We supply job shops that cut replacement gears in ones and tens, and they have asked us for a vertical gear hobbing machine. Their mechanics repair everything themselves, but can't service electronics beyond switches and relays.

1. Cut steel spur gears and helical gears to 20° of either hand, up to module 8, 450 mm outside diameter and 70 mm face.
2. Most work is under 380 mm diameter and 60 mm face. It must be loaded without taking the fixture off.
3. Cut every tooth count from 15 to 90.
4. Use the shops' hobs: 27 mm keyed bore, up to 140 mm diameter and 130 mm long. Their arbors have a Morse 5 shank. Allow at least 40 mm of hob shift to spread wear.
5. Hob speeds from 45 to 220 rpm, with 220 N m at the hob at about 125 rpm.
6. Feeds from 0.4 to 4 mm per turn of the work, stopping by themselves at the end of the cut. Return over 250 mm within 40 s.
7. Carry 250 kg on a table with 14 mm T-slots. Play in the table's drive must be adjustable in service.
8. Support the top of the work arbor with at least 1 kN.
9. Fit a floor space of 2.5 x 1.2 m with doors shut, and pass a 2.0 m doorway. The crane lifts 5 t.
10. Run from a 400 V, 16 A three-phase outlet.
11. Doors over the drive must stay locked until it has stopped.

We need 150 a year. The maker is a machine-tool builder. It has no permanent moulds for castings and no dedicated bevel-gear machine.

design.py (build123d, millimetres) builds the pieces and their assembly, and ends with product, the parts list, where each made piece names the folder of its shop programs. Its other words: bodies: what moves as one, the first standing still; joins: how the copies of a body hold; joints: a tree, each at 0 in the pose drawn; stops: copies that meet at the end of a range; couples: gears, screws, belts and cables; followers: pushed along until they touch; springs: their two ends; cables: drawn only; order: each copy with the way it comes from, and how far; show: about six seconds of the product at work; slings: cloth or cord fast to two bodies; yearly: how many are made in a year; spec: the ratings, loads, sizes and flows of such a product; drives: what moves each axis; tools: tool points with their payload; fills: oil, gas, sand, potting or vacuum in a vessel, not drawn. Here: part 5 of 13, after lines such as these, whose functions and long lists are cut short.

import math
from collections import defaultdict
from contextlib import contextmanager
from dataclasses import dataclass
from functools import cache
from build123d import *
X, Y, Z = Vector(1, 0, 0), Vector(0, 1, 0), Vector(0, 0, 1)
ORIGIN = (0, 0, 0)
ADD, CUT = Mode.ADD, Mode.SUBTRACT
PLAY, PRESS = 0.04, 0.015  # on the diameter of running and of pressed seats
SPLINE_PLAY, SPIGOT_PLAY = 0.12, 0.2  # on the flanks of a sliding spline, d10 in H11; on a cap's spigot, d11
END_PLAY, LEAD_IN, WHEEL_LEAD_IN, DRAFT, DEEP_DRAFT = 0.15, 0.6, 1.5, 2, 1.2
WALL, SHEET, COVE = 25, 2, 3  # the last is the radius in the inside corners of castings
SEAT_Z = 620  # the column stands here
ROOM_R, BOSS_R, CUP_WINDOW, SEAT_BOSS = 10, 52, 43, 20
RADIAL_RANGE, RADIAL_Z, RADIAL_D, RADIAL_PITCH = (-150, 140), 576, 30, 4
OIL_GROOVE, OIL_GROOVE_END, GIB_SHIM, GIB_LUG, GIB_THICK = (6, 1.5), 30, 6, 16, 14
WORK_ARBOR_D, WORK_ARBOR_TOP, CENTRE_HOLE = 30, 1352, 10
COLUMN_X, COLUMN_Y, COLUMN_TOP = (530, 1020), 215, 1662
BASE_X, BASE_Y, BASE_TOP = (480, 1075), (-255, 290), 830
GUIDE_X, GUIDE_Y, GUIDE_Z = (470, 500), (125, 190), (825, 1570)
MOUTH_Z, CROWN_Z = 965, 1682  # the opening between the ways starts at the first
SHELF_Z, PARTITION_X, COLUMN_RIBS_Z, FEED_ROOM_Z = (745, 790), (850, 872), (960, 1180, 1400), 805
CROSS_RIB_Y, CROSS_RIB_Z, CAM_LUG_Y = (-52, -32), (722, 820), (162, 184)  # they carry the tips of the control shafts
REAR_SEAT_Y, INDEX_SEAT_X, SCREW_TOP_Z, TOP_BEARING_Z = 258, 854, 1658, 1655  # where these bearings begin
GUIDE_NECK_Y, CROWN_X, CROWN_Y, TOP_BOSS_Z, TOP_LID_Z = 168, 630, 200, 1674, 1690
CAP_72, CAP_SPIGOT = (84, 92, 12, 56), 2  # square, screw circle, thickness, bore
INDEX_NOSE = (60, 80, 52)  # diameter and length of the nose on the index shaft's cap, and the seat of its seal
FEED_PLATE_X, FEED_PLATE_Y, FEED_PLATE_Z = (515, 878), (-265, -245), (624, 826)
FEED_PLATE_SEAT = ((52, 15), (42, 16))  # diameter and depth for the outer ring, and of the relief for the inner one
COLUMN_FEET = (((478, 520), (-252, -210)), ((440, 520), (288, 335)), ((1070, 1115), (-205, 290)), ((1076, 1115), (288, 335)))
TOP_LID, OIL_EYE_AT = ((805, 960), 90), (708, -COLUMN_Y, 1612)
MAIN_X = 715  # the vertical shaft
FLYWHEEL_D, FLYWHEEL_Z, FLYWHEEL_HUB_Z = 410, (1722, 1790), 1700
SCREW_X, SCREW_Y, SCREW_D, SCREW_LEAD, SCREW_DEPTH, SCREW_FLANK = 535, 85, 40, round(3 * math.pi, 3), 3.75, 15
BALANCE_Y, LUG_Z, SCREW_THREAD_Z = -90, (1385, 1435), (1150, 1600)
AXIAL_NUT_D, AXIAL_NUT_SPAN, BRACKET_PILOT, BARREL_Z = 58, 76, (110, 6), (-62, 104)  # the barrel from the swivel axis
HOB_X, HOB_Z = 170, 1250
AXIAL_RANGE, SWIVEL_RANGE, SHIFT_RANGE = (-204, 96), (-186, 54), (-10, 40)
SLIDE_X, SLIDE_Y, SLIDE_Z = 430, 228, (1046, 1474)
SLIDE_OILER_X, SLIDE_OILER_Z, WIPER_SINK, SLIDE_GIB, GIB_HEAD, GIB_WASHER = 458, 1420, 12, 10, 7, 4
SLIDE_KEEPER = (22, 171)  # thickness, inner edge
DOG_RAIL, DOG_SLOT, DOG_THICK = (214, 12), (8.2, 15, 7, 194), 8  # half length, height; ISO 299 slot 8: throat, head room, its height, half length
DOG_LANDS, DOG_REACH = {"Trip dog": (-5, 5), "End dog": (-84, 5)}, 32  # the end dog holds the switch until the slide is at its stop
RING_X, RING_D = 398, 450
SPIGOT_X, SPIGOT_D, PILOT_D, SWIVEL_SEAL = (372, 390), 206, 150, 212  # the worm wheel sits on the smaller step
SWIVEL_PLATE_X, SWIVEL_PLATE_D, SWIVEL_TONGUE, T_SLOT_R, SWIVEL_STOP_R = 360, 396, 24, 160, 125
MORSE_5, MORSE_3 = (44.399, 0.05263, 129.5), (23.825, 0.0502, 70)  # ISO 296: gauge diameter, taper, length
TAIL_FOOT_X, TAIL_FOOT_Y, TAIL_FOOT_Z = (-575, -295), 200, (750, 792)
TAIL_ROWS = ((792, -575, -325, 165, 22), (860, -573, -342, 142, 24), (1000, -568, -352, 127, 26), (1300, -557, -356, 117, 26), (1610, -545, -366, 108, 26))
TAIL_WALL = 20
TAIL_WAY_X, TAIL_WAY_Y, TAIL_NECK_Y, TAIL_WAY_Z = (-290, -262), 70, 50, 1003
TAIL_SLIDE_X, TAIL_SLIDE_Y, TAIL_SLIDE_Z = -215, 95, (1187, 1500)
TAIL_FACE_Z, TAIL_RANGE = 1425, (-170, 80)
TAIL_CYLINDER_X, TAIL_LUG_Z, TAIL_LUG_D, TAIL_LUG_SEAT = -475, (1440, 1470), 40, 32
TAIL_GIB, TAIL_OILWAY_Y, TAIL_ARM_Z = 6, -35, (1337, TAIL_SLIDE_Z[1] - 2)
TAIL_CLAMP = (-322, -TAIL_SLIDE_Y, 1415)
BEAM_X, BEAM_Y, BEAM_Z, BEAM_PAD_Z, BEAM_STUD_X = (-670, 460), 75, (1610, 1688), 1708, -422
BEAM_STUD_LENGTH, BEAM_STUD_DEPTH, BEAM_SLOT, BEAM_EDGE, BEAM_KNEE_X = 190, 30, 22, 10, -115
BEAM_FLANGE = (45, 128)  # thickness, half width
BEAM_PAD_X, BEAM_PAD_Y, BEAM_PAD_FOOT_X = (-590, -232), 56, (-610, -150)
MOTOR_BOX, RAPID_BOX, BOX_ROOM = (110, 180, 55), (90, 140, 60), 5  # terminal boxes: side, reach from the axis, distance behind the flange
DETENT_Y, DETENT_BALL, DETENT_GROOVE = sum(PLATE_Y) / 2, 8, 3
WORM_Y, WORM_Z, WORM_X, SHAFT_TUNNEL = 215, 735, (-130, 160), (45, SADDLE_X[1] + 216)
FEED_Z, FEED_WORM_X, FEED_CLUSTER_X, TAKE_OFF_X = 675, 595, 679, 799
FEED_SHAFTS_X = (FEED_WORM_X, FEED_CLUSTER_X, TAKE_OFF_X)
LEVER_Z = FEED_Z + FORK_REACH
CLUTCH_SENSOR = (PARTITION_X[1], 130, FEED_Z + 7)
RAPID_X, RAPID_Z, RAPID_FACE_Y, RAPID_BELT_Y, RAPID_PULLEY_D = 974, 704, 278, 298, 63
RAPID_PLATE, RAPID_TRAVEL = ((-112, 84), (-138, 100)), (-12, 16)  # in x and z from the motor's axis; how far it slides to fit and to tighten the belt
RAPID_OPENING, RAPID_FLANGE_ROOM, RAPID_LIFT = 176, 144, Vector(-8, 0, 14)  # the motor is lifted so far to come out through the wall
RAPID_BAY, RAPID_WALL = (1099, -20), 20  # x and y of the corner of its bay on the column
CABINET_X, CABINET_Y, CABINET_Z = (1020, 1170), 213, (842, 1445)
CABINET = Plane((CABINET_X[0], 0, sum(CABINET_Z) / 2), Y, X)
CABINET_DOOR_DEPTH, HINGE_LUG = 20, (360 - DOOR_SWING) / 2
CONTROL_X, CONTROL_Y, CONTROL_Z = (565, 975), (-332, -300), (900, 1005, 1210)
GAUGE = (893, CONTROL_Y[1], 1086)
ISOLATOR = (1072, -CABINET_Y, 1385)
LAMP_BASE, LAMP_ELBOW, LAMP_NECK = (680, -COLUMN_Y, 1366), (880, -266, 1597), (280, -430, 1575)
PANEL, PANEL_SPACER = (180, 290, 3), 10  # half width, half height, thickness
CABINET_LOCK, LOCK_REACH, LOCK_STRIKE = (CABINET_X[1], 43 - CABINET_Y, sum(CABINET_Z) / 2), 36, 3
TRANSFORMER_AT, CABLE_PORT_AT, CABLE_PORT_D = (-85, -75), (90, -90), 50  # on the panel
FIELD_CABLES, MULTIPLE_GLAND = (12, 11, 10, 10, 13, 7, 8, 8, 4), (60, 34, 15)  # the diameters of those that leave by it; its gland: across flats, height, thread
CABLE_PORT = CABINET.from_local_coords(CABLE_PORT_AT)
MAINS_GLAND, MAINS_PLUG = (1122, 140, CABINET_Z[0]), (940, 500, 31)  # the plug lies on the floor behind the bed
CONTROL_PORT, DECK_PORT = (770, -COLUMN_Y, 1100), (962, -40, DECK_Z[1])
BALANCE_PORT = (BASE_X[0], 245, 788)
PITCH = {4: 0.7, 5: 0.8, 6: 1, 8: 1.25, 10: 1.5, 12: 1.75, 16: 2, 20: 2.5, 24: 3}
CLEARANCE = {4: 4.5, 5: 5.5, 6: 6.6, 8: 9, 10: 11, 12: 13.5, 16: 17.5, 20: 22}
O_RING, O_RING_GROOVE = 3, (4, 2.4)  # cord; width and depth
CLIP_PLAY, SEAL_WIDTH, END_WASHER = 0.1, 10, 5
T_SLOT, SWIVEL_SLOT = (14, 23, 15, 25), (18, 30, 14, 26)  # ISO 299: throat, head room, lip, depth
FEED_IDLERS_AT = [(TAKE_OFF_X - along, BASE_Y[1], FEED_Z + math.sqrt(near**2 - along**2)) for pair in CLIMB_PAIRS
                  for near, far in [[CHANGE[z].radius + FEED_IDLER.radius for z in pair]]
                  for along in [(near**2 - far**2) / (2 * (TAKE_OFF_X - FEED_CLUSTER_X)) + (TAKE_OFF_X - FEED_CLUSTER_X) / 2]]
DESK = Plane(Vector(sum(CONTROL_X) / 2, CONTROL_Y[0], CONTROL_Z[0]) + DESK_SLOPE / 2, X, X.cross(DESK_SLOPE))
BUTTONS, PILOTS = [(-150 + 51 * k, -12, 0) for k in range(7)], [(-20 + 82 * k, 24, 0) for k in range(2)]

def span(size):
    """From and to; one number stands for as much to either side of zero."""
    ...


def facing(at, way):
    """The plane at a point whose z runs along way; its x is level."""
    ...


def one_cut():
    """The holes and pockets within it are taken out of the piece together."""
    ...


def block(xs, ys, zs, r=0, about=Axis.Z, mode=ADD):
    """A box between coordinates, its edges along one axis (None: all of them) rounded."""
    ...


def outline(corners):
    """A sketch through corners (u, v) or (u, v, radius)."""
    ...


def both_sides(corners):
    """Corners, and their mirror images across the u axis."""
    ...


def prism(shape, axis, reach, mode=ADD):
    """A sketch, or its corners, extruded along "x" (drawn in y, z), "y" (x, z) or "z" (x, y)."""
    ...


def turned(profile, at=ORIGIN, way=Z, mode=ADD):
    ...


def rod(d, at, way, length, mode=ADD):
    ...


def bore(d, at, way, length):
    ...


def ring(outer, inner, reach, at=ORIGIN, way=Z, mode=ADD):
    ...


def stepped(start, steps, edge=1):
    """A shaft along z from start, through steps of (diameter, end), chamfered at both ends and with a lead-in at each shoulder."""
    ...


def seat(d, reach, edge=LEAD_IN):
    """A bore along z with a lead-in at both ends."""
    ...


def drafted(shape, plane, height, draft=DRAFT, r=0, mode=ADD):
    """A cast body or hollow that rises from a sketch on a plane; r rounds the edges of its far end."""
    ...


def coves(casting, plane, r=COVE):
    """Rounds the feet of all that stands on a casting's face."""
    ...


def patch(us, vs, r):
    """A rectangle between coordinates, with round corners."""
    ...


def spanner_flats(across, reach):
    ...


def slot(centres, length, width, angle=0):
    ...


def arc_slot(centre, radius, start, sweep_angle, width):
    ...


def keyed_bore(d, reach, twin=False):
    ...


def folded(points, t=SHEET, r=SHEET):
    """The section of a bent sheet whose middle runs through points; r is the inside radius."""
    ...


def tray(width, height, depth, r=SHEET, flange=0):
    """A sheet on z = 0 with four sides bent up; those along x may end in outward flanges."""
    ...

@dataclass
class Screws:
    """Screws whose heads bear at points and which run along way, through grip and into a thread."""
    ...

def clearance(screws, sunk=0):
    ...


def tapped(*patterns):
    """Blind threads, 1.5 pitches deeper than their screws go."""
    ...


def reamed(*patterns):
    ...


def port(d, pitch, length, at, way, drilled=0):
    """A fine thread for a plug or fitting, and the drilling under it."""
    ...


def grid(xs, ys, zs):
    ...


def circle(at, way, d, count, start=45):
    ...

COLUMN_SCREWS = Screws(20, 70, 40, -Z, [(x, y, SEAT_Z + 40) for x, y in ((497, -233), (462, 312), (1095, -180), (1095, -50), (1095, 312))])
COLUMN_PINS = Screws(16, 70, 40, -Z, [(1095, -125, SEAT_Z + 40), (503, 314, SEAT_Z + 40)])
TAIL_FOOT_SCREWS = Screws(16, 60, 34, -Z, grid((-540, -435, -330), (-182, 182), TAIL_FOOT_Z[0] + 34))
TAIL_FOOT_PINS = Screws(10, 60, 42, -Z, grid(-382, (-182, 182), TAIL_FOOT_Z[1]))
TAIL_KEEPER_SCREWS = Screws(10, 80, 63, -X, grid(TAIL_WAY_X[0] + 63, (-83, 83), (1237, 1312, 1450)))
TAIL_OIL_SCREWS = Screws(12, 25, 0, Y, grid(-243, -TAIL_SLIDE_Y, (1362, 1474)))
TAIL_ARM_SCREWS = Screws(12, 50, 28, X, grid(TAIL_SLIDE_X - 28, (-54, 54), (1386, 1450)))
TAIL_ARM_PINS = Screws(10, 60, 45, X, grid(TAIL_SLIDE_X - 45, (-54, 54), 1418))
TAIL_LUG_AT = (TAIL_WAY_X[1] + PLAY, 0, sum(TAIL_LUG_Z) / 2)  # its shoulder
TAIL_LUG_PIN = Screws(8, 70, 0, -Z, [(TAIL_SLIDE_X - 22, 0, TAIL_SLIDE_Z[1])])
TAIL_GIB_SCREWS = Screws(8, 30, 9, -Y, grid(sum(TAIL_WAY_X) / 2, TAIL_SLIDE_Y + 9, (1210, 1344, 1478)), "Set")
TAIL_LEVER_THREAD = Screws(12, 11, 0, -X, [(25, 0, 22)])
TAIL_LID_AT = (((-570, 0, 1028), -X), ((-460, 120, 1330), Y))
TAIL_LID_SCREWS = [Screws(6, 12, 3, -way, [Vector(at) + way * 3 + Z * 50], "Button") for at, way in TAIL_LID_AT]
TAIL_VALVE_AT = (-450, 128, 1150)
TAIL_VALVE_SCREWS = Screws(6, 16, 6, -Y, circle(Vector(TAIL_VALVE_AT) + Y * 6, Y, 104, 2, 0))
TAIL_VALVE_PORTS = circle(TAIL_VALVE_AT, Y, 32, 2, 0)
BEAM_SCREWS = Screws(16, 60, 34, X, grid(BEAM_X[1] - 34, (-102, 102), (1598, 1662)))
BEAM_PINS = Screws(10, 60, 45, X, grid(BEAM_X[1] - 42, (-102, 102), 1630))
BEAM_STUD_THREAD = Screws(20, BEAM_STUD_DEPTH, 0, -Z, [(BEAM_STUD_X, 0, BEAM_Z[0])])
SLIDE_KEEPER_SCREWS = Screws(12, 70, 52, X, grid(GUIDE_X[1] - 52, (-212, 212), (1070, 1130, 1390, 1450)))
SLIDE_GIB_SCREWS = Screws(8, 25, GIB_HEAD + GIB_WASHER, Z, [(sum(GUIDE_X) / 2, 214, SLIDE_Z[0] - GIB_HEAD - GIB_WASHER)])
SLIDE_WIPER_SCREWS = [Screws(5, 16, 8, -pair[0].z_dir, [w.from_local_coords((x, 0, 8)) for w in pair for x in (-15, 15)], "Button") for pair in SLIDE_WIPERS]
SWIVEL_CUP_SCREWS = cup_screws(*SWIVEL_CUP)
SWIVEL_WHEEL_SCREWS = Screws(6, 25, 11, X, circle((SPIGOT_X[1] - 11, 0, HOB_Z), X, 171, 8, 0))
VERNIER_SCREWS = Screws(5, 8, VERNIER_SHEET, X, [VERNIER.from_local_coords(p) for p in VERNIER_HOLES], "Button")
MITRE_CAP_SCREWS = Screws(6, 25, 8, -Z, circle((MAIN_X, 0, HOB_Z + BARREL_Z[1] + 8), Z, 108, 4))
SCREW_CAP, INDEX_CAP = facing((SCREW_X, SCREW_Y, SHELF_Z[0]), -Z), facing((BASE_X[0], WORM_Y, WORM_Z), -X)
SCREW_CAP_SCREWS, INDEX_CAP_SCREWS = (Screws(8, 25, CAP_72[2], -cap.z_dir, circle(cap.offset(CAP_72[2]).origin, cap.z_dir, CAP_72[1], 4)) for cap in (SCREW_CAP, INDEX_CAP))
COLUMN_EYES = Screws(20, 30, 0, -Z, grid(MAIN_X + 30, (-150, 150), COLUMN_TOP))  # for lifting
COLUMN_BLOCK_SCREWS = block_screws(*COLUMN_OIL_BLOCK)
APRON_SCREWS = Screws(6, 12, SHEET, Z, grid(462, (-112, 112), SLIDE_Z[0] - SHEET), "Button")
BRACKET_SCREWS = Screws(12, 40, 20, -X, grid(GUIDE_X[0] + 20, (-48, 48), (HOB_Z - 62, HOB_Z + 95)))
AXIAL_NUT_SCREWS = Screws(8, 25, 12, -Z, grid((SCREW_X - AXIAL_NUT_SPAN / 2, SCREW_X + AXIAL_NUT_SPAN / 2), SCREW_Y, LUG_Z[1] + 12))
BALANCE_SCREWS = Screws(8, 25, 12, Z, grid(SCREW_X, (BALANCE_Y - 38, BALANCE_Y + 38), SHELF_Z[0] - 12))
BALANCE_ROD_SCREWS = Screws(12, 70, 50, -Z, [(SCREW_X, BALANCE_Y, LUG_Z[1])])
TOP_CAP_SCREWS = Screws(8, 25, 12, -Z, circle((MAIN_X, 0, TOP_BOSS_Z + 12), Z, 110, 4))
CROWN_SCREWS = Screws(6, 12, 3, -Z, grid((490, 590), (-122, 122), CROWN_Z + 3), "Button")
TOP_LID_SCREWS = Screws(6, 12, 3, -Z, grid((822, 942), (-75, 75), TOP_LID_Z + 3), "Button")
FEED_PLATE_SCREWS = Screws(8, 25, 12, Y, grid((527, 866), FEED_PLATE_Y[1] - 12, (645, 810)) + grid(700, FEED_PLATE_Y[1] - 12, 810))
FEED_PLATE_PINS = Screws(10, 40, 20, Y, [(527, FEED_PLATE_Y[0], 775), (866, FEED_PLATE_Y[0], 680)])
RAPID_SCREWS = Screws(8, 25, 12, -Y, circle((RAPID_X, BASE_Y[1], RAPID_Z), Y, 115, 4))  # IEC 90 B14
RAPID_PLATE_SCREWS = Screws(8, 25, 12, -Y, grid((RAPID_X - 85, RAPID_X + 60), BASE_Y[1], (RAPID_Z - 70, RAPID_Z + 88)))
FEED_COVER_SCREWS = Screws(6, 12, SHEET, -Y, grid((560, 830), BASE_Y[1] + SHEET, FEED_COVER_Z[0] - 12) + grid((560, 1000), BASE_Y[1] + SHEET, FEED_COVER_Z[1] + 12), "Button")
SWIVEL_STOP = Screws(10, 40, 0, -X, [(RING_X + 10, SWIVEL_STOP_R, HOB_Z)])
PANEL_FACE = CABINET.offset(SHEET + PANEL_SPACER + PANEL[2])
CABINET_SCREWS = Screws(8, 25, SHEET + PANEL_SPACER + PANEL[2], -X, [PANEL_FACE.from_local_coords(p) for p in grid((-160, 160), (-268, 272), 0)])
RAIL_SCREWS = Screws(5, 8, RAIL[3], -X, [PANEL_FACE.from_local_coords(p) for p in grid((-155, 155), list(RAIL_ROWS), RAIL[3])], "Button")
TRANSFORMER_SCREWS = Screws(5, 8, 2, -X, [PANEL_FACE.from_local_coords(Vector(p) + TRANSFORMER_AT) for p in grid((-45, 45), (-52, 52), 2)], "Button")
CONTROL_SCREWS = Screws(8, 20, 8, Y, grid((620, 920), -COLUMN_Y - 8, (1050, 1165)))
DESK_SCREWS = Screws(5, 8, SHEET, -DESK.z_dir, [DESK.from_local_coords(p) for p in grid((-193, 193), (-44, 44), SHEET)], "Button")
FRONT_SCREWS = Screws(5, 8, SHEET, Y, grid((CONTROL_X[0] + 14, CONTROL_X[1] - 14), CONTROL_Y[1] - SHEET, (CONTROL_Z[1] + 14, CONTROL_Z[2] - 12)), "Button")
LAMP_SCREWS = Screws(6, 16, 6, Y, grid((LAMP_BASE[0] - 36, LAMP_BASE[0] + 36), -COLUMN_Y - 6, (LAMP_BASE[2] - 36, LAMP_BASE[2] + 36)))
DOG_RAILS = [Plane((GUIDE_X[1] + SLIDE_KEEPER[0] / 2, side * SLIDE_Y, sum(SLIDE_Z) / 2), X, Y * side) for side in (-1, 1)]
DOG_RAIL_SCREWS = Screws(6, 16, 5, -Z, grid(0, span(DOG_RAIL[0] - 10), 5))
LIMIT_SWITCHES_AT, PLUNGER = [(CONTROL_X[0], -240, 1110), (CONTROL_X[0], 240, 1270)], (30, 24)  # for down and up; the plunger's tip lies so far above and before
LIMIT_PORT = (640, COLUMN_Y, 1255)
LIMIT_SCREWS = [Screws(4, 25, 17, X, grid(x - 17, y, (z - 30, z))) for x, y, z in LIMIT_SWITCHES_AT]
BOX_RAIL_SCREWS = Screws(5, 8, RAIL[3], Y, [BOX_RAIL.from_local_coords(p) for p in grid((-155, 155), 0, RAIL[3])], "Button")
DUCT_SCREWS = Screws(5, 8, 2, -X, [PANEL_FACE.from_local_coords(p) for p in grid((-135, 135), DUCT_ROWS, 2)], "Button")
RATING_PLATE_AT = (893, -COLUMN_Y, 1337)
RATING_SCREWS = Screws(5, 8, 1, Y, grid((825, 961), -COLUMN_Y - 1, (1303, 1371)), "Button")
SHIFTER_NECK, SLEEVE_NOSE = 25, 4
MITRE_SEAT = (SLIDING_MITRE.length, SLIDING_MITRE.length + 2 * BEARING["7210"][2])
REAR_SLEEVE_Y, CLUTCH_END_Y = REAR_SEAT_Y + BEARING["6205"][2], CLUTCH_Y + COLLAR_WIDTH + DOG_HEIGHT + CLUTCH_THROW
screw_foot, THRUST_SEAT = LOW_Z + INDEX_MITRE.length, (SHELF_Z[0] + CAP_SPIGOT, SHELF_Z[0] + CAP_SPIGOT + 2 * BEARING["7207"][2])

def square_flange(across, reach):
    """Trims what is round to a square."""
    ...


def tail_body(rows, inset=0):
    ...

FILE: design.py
def tailstock_casting():
    top = TAIL_ROWS[-1][0]
    with BuildPart() as column:
        tail_body(TAIL_ROWS)
        tail_body(TAIL_ROWS, TAIL_WALL)
        block((-535, -375), 98, (top - 45, top), 20)
        block(TAIL_FOOT_X, TAIL_FOOT_Y, TAIL_FOOT_Z, 12)
        block((-535, -385), 95, TAIL_FOOT_Z, 20, mode=CUT)
        block((-372, TAIL_WAY_X[0]), TAIL_NECK_Y, (TAIL_WAY_Z, top - 4))
        block(TAIL_WAY_X, TAIL_WAY_Y, (TAIL_WAY_Z, top - 4))
        block((-410, TAIL_WAY_X[0] - 6), TAIL_NECK_Y - TAIL_WALL, (TAIL_WAY_Z + TAIL_WALL, top - 46), ROOM_R, None, CUT)
        for at, way in TAIL_LID_AT:
            rod(124, at, -way, 12)
            bore(80, at, -way, 35)
        rod(124, TAIL_VALVE_AT, -Y, 16)
        block(TAIL_FOOT_X, TAIL_FOOT_Y, (top - END_PLAY, top), mode=CUT)  # it slides under the beam until that is clamped
    return column.part


def tail_lug_slot():
    """Its spans in y and z; its ends stop the slide."""
    r = TAIL_LUG_D / 2
    return span(r + 1), (TAIL_LUG_AT[2] + TAIL_RANGE[0] - r, TAIL_LUG_AT[2] + TAIL_RANGE[1] + r)


def make_tailstock_column():
    with BuildPart() as column:
        add(tailstock_casting())
        with one_cut():
            prism(patch(*tail_lug_slot(), TAIL_LUG_D / 2), "x", (TAIL_WAY_X[0] - 20, TAIL_WAY_X[1]), CUT)
            bore(24, (TAIL_CYLINDER_X, 0, BEAM_Z[0]), -Z, 45)  # a key reaches the piston rod's screw here
            bore(14, TAIL_VALVE_PORTS, -Y, 40)
            clearance(TAIL_FOOT_SCREWS, 8)
            reamed(TAIL_FOOT_PINS)
            tapped(*TAIL_LID_SCREWS, TAIL_VALVE_SCREWS, BEAM_STUD_THREAD)
    return column.part


def make_round_lid():
    with BuildPart() as lid:
        rod(120, ORIGIN, Z, 3)
        bore(CLEARANCE[6], (0, 50, 0), Z, 3)
    return lid.part


def make_tailstock_slide():
    oilways = [(x, TAIL_OILWAY_Y, z) for x, _, z in TAIL_OIL_SCREWS.points]
    with BuildPart() as slide:
        block((TAIL_WAY_X[0], TAIL_SLIDE_X), TAIL_SLIDE_Y, TAIL_SLIDE_Z)
        block((TAIL_WAY_X[0], TAIL_LUG_AT[0]), (-TAIL_WAY_Y - PLAY / 2, TAIL_WAY_Y + TAIL_GIB + 0.5), TAIL_SLIDE_Z, mode=CUT)
        bore(TAIL_LUG_SEAT, TAIL_LUG_AT, X, TAIL_SLIDE_X - TAIL_WAY_X[1])
        bore(6, [Vector(p) + Y * 6 for p in oilways], -Y, TAIL_SLIDE_Y)  # oil goes from behind two screws to the way
        bore(4, oilways, -X, TAIL_SLIDE_Y)
        bore(8, TAIL_GIB_SCREWS.points, -Y, TAIL_GIB_SCREWS.length)
        clearance(TAIL_KEEPER_SCREWS, 12)
        clearance(TAIL_ARM_SCREWS, 19)
        bore(TAIL_ARM_PINS.d, [(TAIL_WAY_X[1], y, z) for _, y, z in TAIL_ARM_PINS.points], X, TAIL_ARM_PINS.length)
        reamed(TAIL_LUG_PIN)
        tapped(TAIL_OIL_SCREWS)
    return slide.part


def make_tail_gib():
    with BuildPart() as gib:
        block((TAIL_WAY_X[0] + 1.5, TAIL_WAY_X[1] - 1.5), (TAIL_WAY_Y + PLAY / 2, TAIL_WAY_Y + TAIL_GIB), TAIL_SLIDE_Z)
        bore(8.5, TAIL_GIB_SCREWS.points, -Y, TAIL_GIB_SCREWS.length)
    return gib.part


def make_tail_lug():
    """It reaches from the slide into the column, where the piston rod is screwed to its flats."""
    rod_at, pin_at = (x - TAIL_LUG_AT[0] for x in (TAIL_CYLINDER_X, TAIL_LUG_PIN.points[0][0]))
    with BuildPart() as lug:
        stepped(rod_at - 18, [(TAIL_LUG_D, 0), (TAIL_LUG_SEAT - PRESS, 45)])
        spanner_flats(TAIL_LUG_Z[1] - TAIL_LUG_Z[0], (rod_at - 18, rod_at + 18))
        for d, z in ((CLEARANCE[12], rod_at), (TAIL_LUG_PIN.d, pin_at)):
            bore(d, (0, -TAIL_LUG_D / 2, z), Y, TAIL_LUG_D)
    return lug.part


def tail_keeper(side):
    with BuildPart() as keeper:
        block((TAIL_WAY_X[0] - 50, TAIL_WAY_X[0]), (side * (TAIL_NECK_Y + 2), side * TAIL_SLIDE_Y), TAIL_SLIDE_Z)
        tapped(TAIL_KEEPER_SCREWS)
        if side < 0:
            bore(16, TAIL_CLAMP, Y, TAIL_SLIDE_Y - TAIL_NECK_Y)
    return keeper.part


def make_front_tail_keeper():
    return tail_keeper(-1)


def make_rear_tail_keeper():
    return tail_keeper(1)


def tail_arm_casting():
    (low, top), back = TAIL_ARM_Z, TAIL_SLIDE_X - 5
    with BuildPart() as arm:
        drafted(patch((back + 20, 48), 43, 20), facing(Z * top, -Z), top - low, DEEP_DRAFT)
        prism([(back, top), (back, low + 3), (-125, low + 3, 10), (-55, TAIL_FACE_Z, 40), (50, TAIL_FACE_Z), (50, top)], "y", 50, Mode.INTERSECT)
        drafted(patch((back, TAIL_SLIDE_X + 55), TAIL_SLIDE_Y + 1, 5), facing(Z * top, -Z), top - low, DEEP_DRAFT)
        fillet([arm.edges().sort_by_distance((TAIL_SLIDE_X + 55, y, (low + top) / 2))[0] for y in span(43)], 2 * COVE)
        drafted(patch((back + 25, -42), 26, 16), Plane.XY.offset(low), top - low - 22, r=8, mode=CUT)
    return arm.part


def tail_socket():
    """Morse 3, as (radius, z)."""
    gauge, taper, _ = MORSE_3
    return [((gauge - taper * (z - TAIL_FACE_Z)) / 2, z) for z in (TAIL_FACE_Z, TAIL_ARM_Z[1])]


def make_tailstock_arm():
    with BuildPart() as arm:
        add(tail_arm_casting())
        with one_cut():
            block((TAIL_WAY_X[1], TAIL_SLIDE_X), TAIL_FOOT_Y, TAIL_SLIDE_Z, mode=CUT)
            turned([(0, TAIL_FACE_Z), *tail_socket(), (0, TAIL_ARM_Z[1])], mode=CUT)
            bore(17, TAIL_KEEPER_SCREWS.where(lambda p: p.Z > TAIL_ARM_Z[0]).points, X, 70)  # the keepers' upper screws go in here
            reamed(TAIL_ARM_PINS)
            tapped(TAIL_ARM_SCREWS)
    return arm.part


def centre_cones():
    """The 60 degree point with its neck, and the Morse 3 shank, as (radius, z)."""
    gauge, taper, length = MORSE_3
    r, tip = (gauge + PRESS) / 2, WORK_ARBOR_TOP - TAIL_FACE_Z - CENTRE_HOLE / 2 * math.sqrt(3) + PLAY
    return [(radius, tip + radius * math.sqrt(3)) for radius in (1, 18)] + [(18, -16)], [(r + taper * 1.5, -3), (r - taper * length / 2, length)]


def make_tail_centre():
    point, shank = centre_cones()
    with BuildPart() as centre:
        turned([(0, point[0][1]), *point, (26, -14), (26, -3), *shank, (0, shank[1][1])])
    return centre.part


def make_tail_clamp_screw():
    with BuildPart() as screw:
        stepped(TAIL_NECK_Y - TAIL_SLIDE_Y, [(12, -40), (16, -2), (13, 2), (50, 38)], 2)
        tapped(TAIL_LEVER_THREAD)
    return screw.part


def beam_casting():
    """It is parted under the rounded edges of its top."""
    (left, right), (low, top), bottom = BEAM_X, BEAM_Z, GUIDE_Z[1] + 2
    parting, end = top - BEAM_EDGE, right + 5
    flange, wide = right - BEAM_FLANGE[0], BEAM_FLANGE[1]
    plan = outline(both_sides([(left, BEAM_Y, 12), (flange, BEAM_Y, 2 * COVE), (flange, wide, 12), (end, wide, 12)]))
    with BuildPart() as beam:
        drafted(plan, facing(Z * parting, -Z), parting - bottom, DEEP_DRAFT)
        prism([(left, low), (BEAM_KNEE_X, low), (-60, low - 12), (flange - 20, low - 20, ROOM_R), (flange - 8, bottom), (left, bottom)], "y", wide, CUT)
        drafted(plan, Plane.XY.offset(parting), BEAM_EDGE, r=BEAM_EDGE - 2)
        with BuildPart():
            flank = [(top - 1, BEAM_PAD_Y + 8), (top, BEAM_PAD_Y + 8), (top, BEAM_PAD_Y + 1, COVE), (BEAM_PAD_Z, BEAM_PAD_Y)]
            prism([(y, z, *r) for z, y, *r in both_sides(flank)], "x", BEAM_PAD_FOOT_X)
            prism([(BEAM_PAD_FOOT_X[0], top), *((x, BEAM_PAD_Z) for x in BEAM_PAD_X), (BEAM_PAD_FOOT_X[1], top)], "y", BEAM_Y, Mode.INTERSECT)
        for xs in ((-100, 130), (150, 405)):
            drafted(patch(xs, BEAM_Y - 20, 18), Plane.XY.offset(bottom), top - 22 - bottom, r=8, mode=CUT)
    return beam.part


def beam_slot():
    """Its spans in x and y."""
    return (BEAM_STUD_X + RADIAL_RANGE[0] - 15, BEAM_STUD_X + RADIAL_RANGE[1] + 15), span(BEAM_SLOT / 2)


def make_beam():
    with BuildPart() as beam:
        add(beam_casting())
        with one_cut():
            block((BEAM_X[1], COLUMN_X[0]), COLUMN_Y, (GUIDE_Z[1], BEAM_PAD_Z), mode=CUT)
            prism(patch(*beam_slot(), 10), "z", (BEAM_Z[0], BEAM_PAD_Z), CUT)
            clearance(BEAM_SCREWS, 12)
            bore(BEAM_PINS.d, [(BEAM_X[1], y, z) for _, y, z in BEAM_PINS.points], -X, BEAM_PINS.grip)
    return beam.part


def make_beam_washer():
    with BuildPart() as washer:
        turned([(10.5, 0), (48, 0), (48, 22, 6), (24, 36), (10.5, 36)])
    return washer.part


# ---------------------------------------------------------------- column
def column_outside():
    block(COLUMN_X, COLUMN_Y, (SEAT_Z + 100, COLUMN_TOP), 22, None)
    prism([(BASE_Y[0], SEAT_Z), (BASE_Y[1], SEAT_Z), (BASE_Y[1], BASE_TOP, 15), (COLUMN_Y - 22, 890), (22 - COLUMN_Y, 890), (BASE_Y[0], BASE_TOP, 15)],
          "x", (COLUMN_X[0] - 4, COLUMN_X[1] - 2))
    block((FEED_PLATE_X[0], COLUMN_X[0]), (BASE_Y[0], 0), (SEAT_Z, GUIDE_Z[0] - 3))
    block((COLUMN_X[1] - 30, BASE_X[1]), BASE_Y, (SEAT_Z, BASE_TOP - 8))
    block((COLUMN_X[1], RAPID_BAY[0]), (RAPID_BAY[1], BASE_Y[1]), (SEAT_Z, BASE_TOP - 8))
    block((BASE_X[0], COLUMN_X[0]), (-COLUMN_Y, BASE_Y[1]), (SEAT_Z, GUIDE_Z[0] - 3))
    for xs, ys in COLUMN_FEET:
        block(xs, ys, (SEAT_Z, SEAT_Z + COLUMN_SCREWS.grip))
    block((BASE_X[0], COLUMN_X[0] + 10), GUIDE_NECK_Y, (GUIDE_Z[0] - 10, GUIDE_Z[1]))
    for side in (-1, 1):
        block(GUIDE_X, (side * GUIDE_Y[0], side * GUIDE_Y[1]), GUIDE_Z)
        block((GUIDE_X[1], COLUMN_X[0]), (side * GUIDE_Y[0], side * (GUIDE_Y[1] - 2)), (GUIDE_Z[0] - 5, SLIDE_Z[0] + AXIAL_RANGE[0]))  # the slide's lower stop
    prism([(-CROWN_Y, GUIDE_Z[1]), (CROWN_Y, GUIDE_Z[1]), (CROWN_Y, CROWN_Z, 45), (-CROWN_Y, CROWN_Z, 45)], "x", (BEAM_X[1], CROWN_X))
    rod(135, (MAIN_X, 0, COLUMN_TOP), Z, TOP_BOSS_Z - COLUMN_TOP)
    block(*TOP_LID, (COLUMN_TOP, TOP_LID_Z), 12)
    x, y, z = LIMIT_SWITCHES_AT[1]
    block((x, x + 20), (COLUMN_Y - 10, y + 20), (z - 45, z + 45), 8, Axis.X)  # for the upper limit switch
    block((FEED_PLATE_X[0], FEED_PLATE_X[1] + 2), FEED_PLATE_Y, (SEAT_Z, 850), mode=CUT)


def screw_cap_room():
    half = CAP_72[0] / 2 + 2
    return (SCREW_X - half, SCREW_X + half + 10), (SCREW_Y - half, SCREW_Y + half + 10)


def column_inside():
    """The upright room with its ribs, and the feed box under it."""
    inside_y, (front, rear) = COLUMN_Y - WALL, (BASE_Y[0] + WALL, BASE_Y[1] - WALL)
    end, bay_x, bay_y = BASE_X[1] - RAPID_WALL, RAPID_BAY[0] - RAPID_WALL, RAPID_BAY[1] + RAPID_WALL
    with one_cut():
        block((COLUMN_X[0] + WALL, COLUMN_X[1] - WALL), inside_y, (SEAT_Z - 20, COLUMN_TOP - 30), 15, None, CUT)
        prism([(GUIDE_X[1], -inside_y, ROOM_R), (540, -inside_y), (540, front), (end, front, ROOM_R), (end, bay_y, ROOM_R), (bay_x, bay_y, ROOM_R), (bay_x, rear, ROOM_R),
               (GUIDE_X[1], rear, ROOM_R)], "z", (SEAT_Z, FEED_ROOM_Z), CUT)
        block((GUIDE_X[1], 560), GUIDE_Y[0], (FEED_ROOM_Z - 5, GUIDE_Z[1]), mode=CUT)
        block((GUIDE_X[0], 560), GUIDE_Y[0], (MOUTH_Z, GUIDE_Z[1]), mode=CUT)
        block((GUIDE_X[1] + 5, 600), GUIDE_Y[0] - 3, (GUIDE_Z[1] - 20, COLUMN_TOP - 32), ROOM_R, None, CUT)
        block((540, PARTITION_X[0]), (BASE_Y[0], -inside_y), (SEAT_Z, FEED_ROOM_Z - 10), mode=CUT)
    for z in COLUMN_RIBS_Z:
        block((800, COLUMN_X[1] - WALL), inside_y, (z, z + 20))
    bore(130, grid(900, 0, COLUMN_RIBS_Z), Z, 20)
    block((GUIDE_X[1], 580), (-145, 135), SHELF_Z)
    block(*screw_cap_room(), (SEAT_Z, SHELF_Z[0]), ROOM_R, mode=CUT)
    block(PARTITION_X, (front, rear), (SEAT_Z, CROSS_RIB_Z[1]))
    (low, high), (near, far) = CROSS_RIB_Z, (TAKE_OFF_X - 31, TAKE_OFF_X + 31)
    prism([(576, low, 5), (near, low, 5), (near, high - 30, ROOM_R), (far, high - 30, ROOM_R), (far, low, 5), (PARTITION_X[0], low), (PARTITION_X[0], high), (576, high, 20)],
          "y", CROSS_RIB_Y)
    block((TAKE_OFF_X - 22, PARTITION_X[1]), CAM_LUG_Y, (low, 2 * LEVER_Z - low), ROOM_R, Axis.Y)
    rod(76, grid(FEED_SHAFTS_X, REAR_SEAT_Y - 2, FEED_Z), Y, 12)
    rod(50, COLUMN_EYES.points, -Z, 50)
    with one_cut():
        for x, ys in ((end, range(-200, -49, 30)), (bay_x, range(30, 231, 50))):
            prism(slot([(y, 725) for y in ys], 110, 12, 90), "x", (x, x + RAPID_WALL), CUT)  # air for the rapid motor
        prism(rapid_opening(), "y", (rear, BASE_Y[1]), CUT)
        bore(110, (sum(TOP_LID[0]) / 2, 0, TOP_LID_Z), -Z, 60)


@cache
def column_casting():
    with BuildPart() as casting:
        column_outside()
        column_inside()
    return casting.part


def rapid_opening():
    """In x and z: the motor passes with its terminal box downward, and its flange slides."""
    side, reach, _ = RAPID_BOX
    notch = patch(side / 2 + BOX_ROOM, (-reach - BOX_ROOM, 0), 6)
    with BuildSketch() as opening:
        with Locations((RAPID_X + RAPID_LIFT.X, RAPID_Z + RAPID_LIFT.Z)):
            Circle(RAPID_OPENING / 2)
            add(notch)
        with Locations((RAPID_X + sum(RAPID_TRAVEL) / 2, RAPID_Z)):
            SlotCenterToCenter(RAPID_TRAVEL[1] - RAPID_TRAVEL[0], RAPID_FLANGE_ROOM)
    return opening.sketch


def rapid_plate_recess():
    (left, right), (low, high) = RAPID_PLATE
    return (RAPID_X + left + RAPID_TRAVEL[0] - 1, RAPID_X + right + RAPID_TRAVEL[1] + 1), (RAPID_Z + low - 1, RAPID_Z + high + 1)


def make_column():
    rear_seats = grid(FEED_SHAFTS_X, REAR_SLEEVE_Y, FEED_Z)
    with BuildPart() as column:
        add(column_casting())
        with one_cut():
            for d, lip, at, way, depth, beyond in ((72, 62, (SCREW_X, SCREW_Y, THRUST_SEAT[1]), -Z, THRUST_SEAT[1] - SHELF_Z[0], SHELF_Z[1] - THRUST_SEAT[1]),
                                                   (62, 54, (SCREW_X, SCREW_Y, SCREW_TOP_Z - 3), Z, 30, 30), (72, 62, (MAIN_X, 0, TOP_BEARING_Z), Z, 20, 30),
                                                   (52, 44, (INDEX_SEAT_X + 15, WORM_Y, WORM_Z), -X, 19, 10), (52, 44, rear_seats, -Y, 17, 10)):
                bore(d, at, way, depth)  # a bearing's seat, from its shoulder
                bore(lip, at, -way, beyond)
            bore(72, INDEX_CAP.origin, X, 20)
            bore(51, (SCREW_X, BALANCE_Y, SHELF_Z[0]), Z, SHELF_Z[1] - SHELF_Z[0])
            for xs, (near, far) in ((FEED_SHAFTS_X[:2], CROSS_RIB_Y), (TAKE_OFF_X, CAM_LUG_Y)):
                bore(16, grid(xs, near, LEVER_Z), Y, far - near)
            bore(52, grid(FEED_SHAFTS_X, BASE_Y[1], FEED_Z), -Y, SEAL_WIDTH)
            prism(patch(*rapid_plate_recess(), ROOM_R), "y", (RAPID_FACE_Y, BASE_Y[1]), CUT)
            bore(27, OIL_EYE_AT, Y, WALL + 3)
            bore(30, [CONTROL_PORT, LAMP_BASE], Y, WALL)
            bore(22, BALANCE_PORT, X, WALL)
            bore(CABLE_PORT_D, CABLE_PORT, -X, WALL)
            bore(22, LIMIT_PORT, -Y, WALL)
            bore(10, Vector(LIMIT_SWITCHES_AT[1]) - Z * 15, X, 20)
            bore(8, CLUTCH_SENSOR, -X, PARTITION_X[1] - PARTITION_X[0])
            bore(8, RAPID_PLATE_SCREWS.points, -Y, WALL)
            bore(12, FEED_IDLERS_AT, -Y, WALL)  # tapped through
            clearance(COLUMN_SCREWS)
            reamed(COLUMN_PINS, BEAM_PINS, FEED_PLATE_PINS)
            tapped(BEAM_SCREWS, BALANCE_SCREWS, TOP_CAP_SCREWS, CROWN_SCREWS, TOP_LID_SCREWS, FEED_PLATE_SCREWS, CABINET_SCREWS, CONTROL_SCREWS, LAMP_SCREWS, RATING_SCREWS,
                   LIMIT_SCREWS[1], FEED_COVER_SCREWS.where(lambda p: p.Z > SEAT_Z), SCREW_CAP_SCREWS, INDEX_CAP_SCREWS, COLUMN_BLOCK_SCREWS, COLUMN_EYES)
    return column.part


def make_rapid_motor_plate():
    face, thick = facing((RAPID_X, RAPID_FACE_Y, RAPID_Z), Y), RAPID_SCREWS.grip
    with BuildPart() as plate:
        block([-x for x in RAPID_PLATE[0]], RAPID_PLATE[1], (0, thick), ROOM_R)
        bore(95, ORIGIN, Z, thick)  # IEC 90 B14
        bore(CLEARANCE[8], [face.to_local_coords(p) for p in RAPID_SCREWS.points], -Z, thick)
        places = [tuple(face.to_local_coords(Vector(p) - X * sum(RAPID_TRAVEL) / 2))[:2] for p in RAPID_PLATE_SCREWS.points]
        prism(slot(places, CLEARANCE[8] + RAPID_TRAVEL[1] - RAPID_TRAVEL[0], CLEARANCE[8]), "z", (0, thick), CUT)
    return plate.part


def make_bearing_cap_72():
    """Its spigot is faced to bear on the outer ring."""
    square, screw_circle, thick, hole = CAP_72
    with BuildPart() as cap:
        stepped(-CAP_SPIGOT, [(72 - SPIGOT_PLAY, 0), (screw_circle + 16, thick)], LEAD_IN)
        square_flange(square, (0, thick))
        seat(hole, (-CAP_SPIGOT, thick))
        bore(CLEARANCE[8], circle(ORIGIN, Z, screw_circle, 4), Z, thick)
    return cap.part


def make_index_shaft_cap():
    (square, screw_circle, thick, hole), (nose, length, seal) = CAP_72, INDEX_NOSE
    with BuildPart() as cap:
        stepped(-CAP_SPIGOT, [(72 - SPIGOT_PLAY, 0), (screw_circle + 16, thick), (nose, length)], LEAD_IN)
        bore(38, (0, 0, length), -Z, length)
        bore(hole, (0, 0, -CAP_SPIGOT), Z, 2 * CAP_SPIGOT)
        bore(seal, (0, 0, length), -Z, SEAL_WIDTH)
        square_flange(square, (0, thick))
        bore(CLEARANCE[8], circle(ORIGIN, Z, screw_circle, 4), Z, thick)
    return cap.part


def make_crown_lid():
    with BuildPart() as lid:
        block((475, 605), 136, (CROWN_Z, CROWN_Z + 3), 12)
        clearance(CROWN_SCREWS)
    return lid.part


def make_top_lid():
    with BuildPart() as lid:
        block(*TOP_LID, (TOP_LID_Z, TOP_LID_Z + 3), 12)
        clearance(TOP_LID_SCREWS)
    return lid.part


def make_top_bearing_cap():
    with BuildPart() as cap:
        stepped(0, [(134, TOP_CAP_SCREWS.grip), (80, 24)])
        seat(62, (0, 24))
        bore(CLEARANCE[8], circle(ORIGIN, Z, 110, 4), Z, TOP_CAP_SCREWS.grip)
    return cap.part


def make_flywheel_sleeve():
    return spacer(40 - PLAY, 30 + PLAY, FLYWHEEL_HUB_Z - TOP_BOSS_Z)


def flywheel_section():
    r, low, high = FLYWHEEL_D / 2, FLYWHEEL_Z[0] - FLYWHEEL_HUB_Z, FLYWHEEL_Z[1] - FLYWHEEL_HUB_Z
    return [(0, 0), (78, 0), (86, low + 6, 5), (r - 45, low + 6, 5), (r - 40, low), (r, low, 5), (r, high, 8), (r - 40, high), (r - 48, 65, 8), (0, 65)]


def make_flywheel():
    with BuildPart() as wheel:
        turned(flywheel_section())
        keyed_bore(28, (0, 65), twin=True)
        bore(36, circle(ORIGIN, Z, 250, 4), Z, 65)
    return wheel.part


def feed_plate_casting():
    with BuildPart() as casting:
        drafted(patch(FEED_PLATE_X, FEED_PLATE_Z, 6), Plane.XZ.offset(-FEED_PLATE_Y[1]), FEED_PLATE_Y[1] - FEED_PLATE_Y[0], DEEP_DRAFT)
        turned([(0, 0), (31, 0), (30, SHIFTER_NECK), (0, SHIFTER_NECK)], grid(FEED_SHAFTS_X, FEED_PLATE_Y[1], LEVER_Z), -Y)
        coves(casting, Plane.XZ.offset(-FEED_PLATE_Y[0]))
    return casting.part


def make_feed_plate():
    detents = grid(FEED_SHAFTS_X[1:], sum(FEED_PLATE_Y) / 2, FEED_PLATE_Z[1])
    with BuildPart() as plate:
        add(feed_plate_casting())
        bore(25, grid(FEED_SHAFTS_X, FEED_PLATE_Y[1], LEVER_Z), -Y, SHIFTER_NECK)
        for d, depth in FEED_PLATE_SEAT:
            bore(d, grid(FEED_SHAFTS_X, FEED_PLATE_Y[1], FEED_Z), -Y, depth)
        port(10, PITCH[10], 33, detents, -Z)
        bore(DETENT_BALL + 0.1, detents, -Z, FEED_PLATE_Z[1] - LEVER_Z)
        clearance(FEED_PLATE_SCREWS, 8)
        reamed(FEED_PLATE_PINS)
    return plate.part


def control_box_side(inset):
    return [(-COLUMN_Y - inset, CONTROL_Z[0] + inset), (CONTROL_Y[0] + 1.35 * inset, CONTROL_Z[0] + 1.3 * inset), (CONTROL_Y[1] + inset, CONTROL_Z[1]),
            (CONTROL_Y[1] + inset, CONTROL_Z[2] - 1.2 * inset), (-COLUMN_Y - inset, CONTROL_Z[2] - inset)]


def control_box_outside():
    with BuildPart() as box:
        xs = CONTROL_X[0] - 4.5, CONTROL_X[1] + 1.5  # the left side is faced for the limit switch
        drafted(patch(xs, CONTROL_Z[::2], 10), Plane.XZ.offset(COLUMN_Y), -CONTROL_Y[0] - COLUMN_Y, DEEP_DRAFT)
        prism(control_box_side(0), "x", xs, Mode.INTERSECT)
    return box.part


def control_box_window():
    return patch((CONTROL_X[0] + 26, CONTROL_X[1] - 26), (CONTROL_Z[1] + 20, CONTROL_Z[2] - 20), 12)


def control_box_core():
    with BuildPart() as core:
        prism(control_box_side(8), "x", (CONTROL_X[0] + 10, CONTROL_X[1] - 10))
        fillet(core.edges(), 8)
        prism(control_box_window(), "y", (CONTROL_Y[1], CONTROL_Y[1] + 20))
        extrude(DESK * patch(178, 39, 10), -14)
    return core.part


def make_control_box():
    with BuildPart() as box:
        add(control_box_outside())
        add(control_box_core(), mode=CUT)
        with one_cut():
            block((COLUMN_X[0], CONTROL_X[0]), (CONTROL_Y[0], -COLUMN_Y), CONTROL_Z[::2], mode=CUT)
            clearance(CONTROL_SCREWS)
            bore(30, CONTROL_PORT, -Y, 8)
            bore(10, Vector(LIMIT_SWITCHES_AT[0]) - Z * 15, X, 12)
            bore(5, BOX_RAIL_SCREWS.points, Y, 10)
            tapped(FRONT_SCREWS, DESK_SCREWS, LIMIT_SCREWS[0])
    return box.part


def make_gauge_plate():
    with BuildPart() as plate:
        block((CONTROL_X[0] + 2, CONTROL_X[1] - 2), (CONTROL_Y[1] - SHEET, CONTROL_Y[1]), (CONTROL_Z[1] + 2, CONTROL_Z[2] - 2), 7, Axis.Y)
        bore(64, GAUGE, -Y, SHEET)
        clearance(FRONT_SCREWS)
    return plate.part


def make_button_plate():
    with BuildPart() as plate:
        block(203, 52, (0, SHEET), 4)
        bore(22.5, BUTTONS + PILOTS, Z, SHEET)  # IEC 60947-5-1
        bore(CLEARANCE[DESK_SCREWS.d], [DESK.to_local_coords(p) for p in DESK_SCREWS.points], -Z, SHEET)
    return plate.part


def make_rating_plate():
    x, y, z = RATING_PLATE_AT
    with BuildPart() as plate:
        block((x - 76, x + 76), (y - 1, y), (z - 42, z + 42), 4, Axis.Y)
        clearance(RATING_SCREWS)
    return plate.part


def make_cabinet():
    with BuildPart() as cabinet:
        tray(2 * CABINET_Y, CABINET_Z[1] - CABINET_Z[0], CABINET_X[1] - CABINET_X[0] - CABINET_DOOR_DEPTH)
        bore(CLEARANCE[8], [CABINET.to_local_coords(p) for p in CABINET_SCREWS.points], -Z, CABINET_SCREWS.grip)
        bore(CABLE_PORT_D + 1, CABLE_PORT_AT, Z, SHEET)
        bore(22.5, CABINET.to_local_coords(Vector(MAINS_GLAND)), Y, SHEET)
        bore(22.5, CABINET.to_local_coords(Vector(ISOLATOR)), X, SHEET)
    return cabinet.part

def make_mounting_panel():
    with BuildPart() as panel:
        block(PANEL[0], PANEL[1], (-PANEL[2], 0), 6)
        bore(MULTIPLE_GLAND[0] + 16, CABLE_PORT_AT, -Z, PANEL[2])
        for d, screws in ((CLEARANCE[8], CABINET_SCREWS), (5, RAIL_SCREWS), (5, TRANSFORMER_SCREWS), (5, DUCT_SCREWS)):
            bore(d, [PANEL_FACE.to_local_coords(p) for p in screws.points], -Z, 10)
    return panel.part


def make_cabinet_door():
    with BuildPart() as pan:
        tray(2 * CABINET_Y, CABINET_Z[1] - CABINET_Z[0], CABINET_DOOR_DEPTH - 1)
        bore(22.5, (CABINET_LOCK[1], 0, 0), Z, SHEET)
    return pan.part


def make_lock_strike():
    with BuildPart() as strike:
        prism([(0, -9), (18, -9, 4), (18, 9, 4), (0, 9)], "z", (0, LOCK_STRIKE))
    return strike.part


# ---------------------------------------------------------------- hob slide and head
def slide_gib_face(play, out=0):
    """The gib tapers 1 in 100; its thick end stands out below the slide."""
    low, high = SLIDE_Z[0] - out, SLIDE_Z[1] - out
    return [(GUIDE_Y[1] + play, low), *((GUIDE_Y[1] + SLIDE_GIB - (z - SLIDE_Z[0]) / 100, z) for z in (low, high)), (GUIDE_Y[1] + play, high)]


def slide_grooves():
    """Outer and inner diameter and reach of the round T-slot, the gutter outside the scale, and the O-ring's groove."""
    (throat, head, lip, depth), d = SWIVEL_SLOT, 2 * T_SLOT_R
    return [(d + throat, d - throat, (RING_X, RING_X + lip)), (d + head, d - head, (RING_X + lip, RING_X + depth)),
            (SWIVEL_PLATE_D + 28, SWIVEL_PLATE_D + 4, (RING_X, RING_X + 10)), (SWIVEL_SEAL + 2 * O_RING_GROOVE[0], SWIVEL_SEAL, (RING_X, RING_X + O_RING_GROOVE[1]))]


def wiper_pocket(side):
    return (GUIDE_X[0] - 34, GUIDE_X[0] + 10), span((side * (GUIDE_Y[0] - 1), side * GUIDE_Y[1]))


def swivel_stop_groove():
    return arc_slot((0, HOB_Z), SWIVEL_STOP_R, SWIVEL_RANGE[0], SWIVEL_RANGE[1] - SWIVEL_RANGE[0], SWIVEL_STOP.d + 0.1)


def make_hob_slide():
    centre, way_y = (0, 0, HOB_Z), sum(GUIDE_Y) / 2
    with BuildPart() as slide:
        block((SLIDE_X, GUIDE_X[1]), SLIDE_Y, SLIDE_Z)
        rod(RING_D, (RING_X, 0, HOB_Z), X, SLIDE_X - RING_X)
        for d, x in zip((PILOT_D, SPIGOT_D), SPIGOT_X):
            rod(d - PLAY, (x, 0, HOB_Z), X, RING_X - x)
        with one_cut():
            block(GUIDE_X, GUIDE_Y[1], SLIDE_Z, mode=CUT)
            prism(slide_gib_face(0), "x", GUIDE_X, CUT)
            bore(90, (SPIGOT_X[0], 0, HOB_Z), X, GUIDE_X[0] - SPIGOT_X[0])
            bore(BRACKET_PILOT[0], (GUIDE_X[0], 0, HOB_Z), -X, BRACKET_PILOT[1] + 1)
            for groove in slide_grooves():
                ring(*groove, centre, X, CUT)
            bore(60, (GUIDE_X[0], 0, HOB_Z + T_SLOT_R), -X, GUIDE_X[0] - RING_X - SWIVEL_SLOT[3] + 1)  # the nuts go in from behind
            prism(swivel_stop_groove(), "x", (RING_X, RING_X + 12), CUT)
            for side in (-1, 1):
                block(*wiper_pocket(side), (SLIDE_Z[1] - WIPER_SINK, SLIDE_Z[1]), 5, mode=CUT)
                port(8, 1, 10, (SLIDE_OILER_X, side * SLIDE_Y, SLIDE_OILER_Z), Y * -side, SLIDE_Y - way_y + 4)
                bore(4, (GUIDE_X[0], side * way_y, SLIDE_OILER_Z), -X, GUIDE_X[0] - SLIDE_OILER_X)
            prism(slot([(y, sum(SLIDE_Z) / 2) for y in span(way_y)], SLIDE_Z[1] - SLIDE_Z[0] - 2 * OIL_GROOVE_END, OIL_GROOVE[0], 90), "x", (GUIDE_X[0] - OIL_GROOVE[1], GUIDE_X[0]), CUT)
            clearance(SLIDE_KEEPER_SCREWS, 18)
            tapped(BRACKET_SCREWS, SLIDE_GIB_SCREWS, APRON_SCREWS, SWIVEL_CUP_SCREWS, SWIVEL_WHEEL_SCREWS, VERNIER_SCREWS, *SLIDE_WIPER_SCREWS)
    return slide.part


def make_slide_keeper():
    (thick, edge), x = SLIDE_KEEPER, GUIDE_X[1]
    with BuildPart() as keeper:
        block((x, x + thick), (-SLIDE_Y, -edge), SLIDE_Z)
        block((x, x + PLAY), (-GUIDE_Y[1] - 1, -edge), SLIDE_Z, mode=CUT)
        bore(SLIDE_KEEPER_SCREWS.d, SLIDE_KEEPER_SCREWS.points, X, SLIDE_KEEPER_SCREWS.grip + thick)
        tapped(Screws(6, DOG_RAIL_SCREWS.length, DOG_RAIL_SCREWS.grip, Y, [DOG_RAILS[0].from_local_coords(p) for p in DOG_RAIL_SCREWS.points]))
    return keeper.part


def make_slide_gib():
    xs, under = (GUIDE_X[0] + 0.5, GUIDE_X[1] - 0.5), SLIDE_Z[0] - SLIDE_GIB_SCREWS.grip
    (face, neck), thick, *thin = slide_gib_face(PLAY, GIB_WASHER)
    with BuildPart() as gib:
        prism([(face, under), (SLIDE_Y, under), (SLIDE_Y, neck), thick, *thin], "x", xs)
        clearance(SLIDE_GIB_SCREWS)
    return gib.part


def make_gib_washer():
    """It is ground thinner to take up wear."""
    return spacer(20, CLEARANCE[8], GIB_WASHER)


def make_slide_apron():
    with BuildPart() as apron:
        top = SLIDE_Z[0] - SHEET / 2
        prism(folded([(SLIDE_X + 12, top), (BASE_X[0] - 3, top), (BASE_X[0] - 3, MOUTH_Z - AXIAL_RANGE[1] - 5)]), "y", GUIDE_Y[0] - 2)
        clearance(APRON_SCREWS)
    return apron.part


def make_dog_rail():
    """With the keeper behind it, it forms a T-slot."""
    (half, height), (throat, head, room, reach) = DOG_RAIL, DOG_SLOT
    with BuildPart() as rail:
        block(SLIDE_KEEPER[0] / 2, half, (0, height))
        block(head / 2, reach, (0, room), 4, mode=CUT)
        prism(slot([(0, 0)], 2 * reach, throat, 90), "z", (0, height), CUT)
        clearance(DOG_RAIL_SCREWS, height)
    return rail.part


def dog_outline(land):
    (low, high), edge = land, SLIDE_KEEPER[0] / 2
    return [(-edge, low - 11), (DOG_REACH - 6, low - 11), (DOG_REACH, low), (DOG_REACH, high), (DOG_REACH - 6, high + 11), (-edge, high + 11)]


def dog(land):
    """Its cam reaches down beside the rail, which keeps it from turning."""
    with BuildPart() as piece:
        prism(dog_outline(land), "z", (-DOG_THICK, DOG_THICK))
        block((-DOG_REACH, SLIDE_KEEPER[0] / 2 + END_PLAY), DOG_RAIL[0], (-DOG_THICK, 0), mode=CUT)
        bore(CLEARANCE[6], ORIGIN, Z, DOG_THICK)
    return piece.part


def make_trip_dog():
    return dog(DOG_LANDS["Trip dog"])


def make_end_dog():
    return dog(DOG_LANDS["End dog"])


@cache
def bevel_bracket_casting():
    x, lug_end, (low, high) = GUIDE_X[0], SCREW_X + 52, (HOB_Z + z for z in BARREL_Z)
    with BuildPart() as casting:
        block((x, x + BRACKET_SCREWS.grip), 62, (HOB_Z - 75, LUG_Z[1]), 10, Axis.X)
        rod(118, (x, 0, HOB_Z), X, MAIN_X - x)
        rod(124, (MAIN_X, 0, low), Z, high - low)
        block((x, lug_end), GUIDE_Y[0] - 2, LUG_Z, 10)
        prism([(x, HOB_Z), (MAIN_X - 55, HOB_Z), (MAIN_X - 55, high - 14), (lug_end, LUG_Z[1] - 10), (x, LUG_Z[1] - 10)], "y", 10)
        bore(82, (x, 0, HOB_Z), X, MAIN_X - x)
        turned([(0, low), (49, low), (49, HOB_Z + 52, 4), (36, HOB_Z + 52), (36, high), (0, high)], (MAIN_X, 0, 0), mode=CUT)
    return casting.part


def make_bevel_bracket():
    (pilot, height), top = BRACKET_PILOT, (MAIN_X, 0, HOB_Z + BARREL_Z[1])
    with BuildPart() as bracket:
        add(bevel_bracket_casting())
        rod(pilot - PLAY, (GUIDE_X[0], 0, HOB_Z), -X, height)
        with one_cut():
            bore(90, (GUIDE_X[0] - height, 0, HOB_Z), X, MAIN_X - GUIDE_X[0])
            bore(90, top, -Z, BARREL_Z[1] - MITRE_SEAT[0])
            bore(80, top, -Z, BARREL_Z[1])
            bore(AXIAL_NUT_D, (SCREW_X, SCREW_Y, LUG_Z[0]), Z, LUG_Z[1] - LUG_Z[0])
            clearance(BRACKET_SCREWS)
            clearance(BALANCE_ROD_SCREWS)
            tapped(AXIAL_NUT_SCREWS, MITRE_CAP_SCREWS)
    return bracket.part
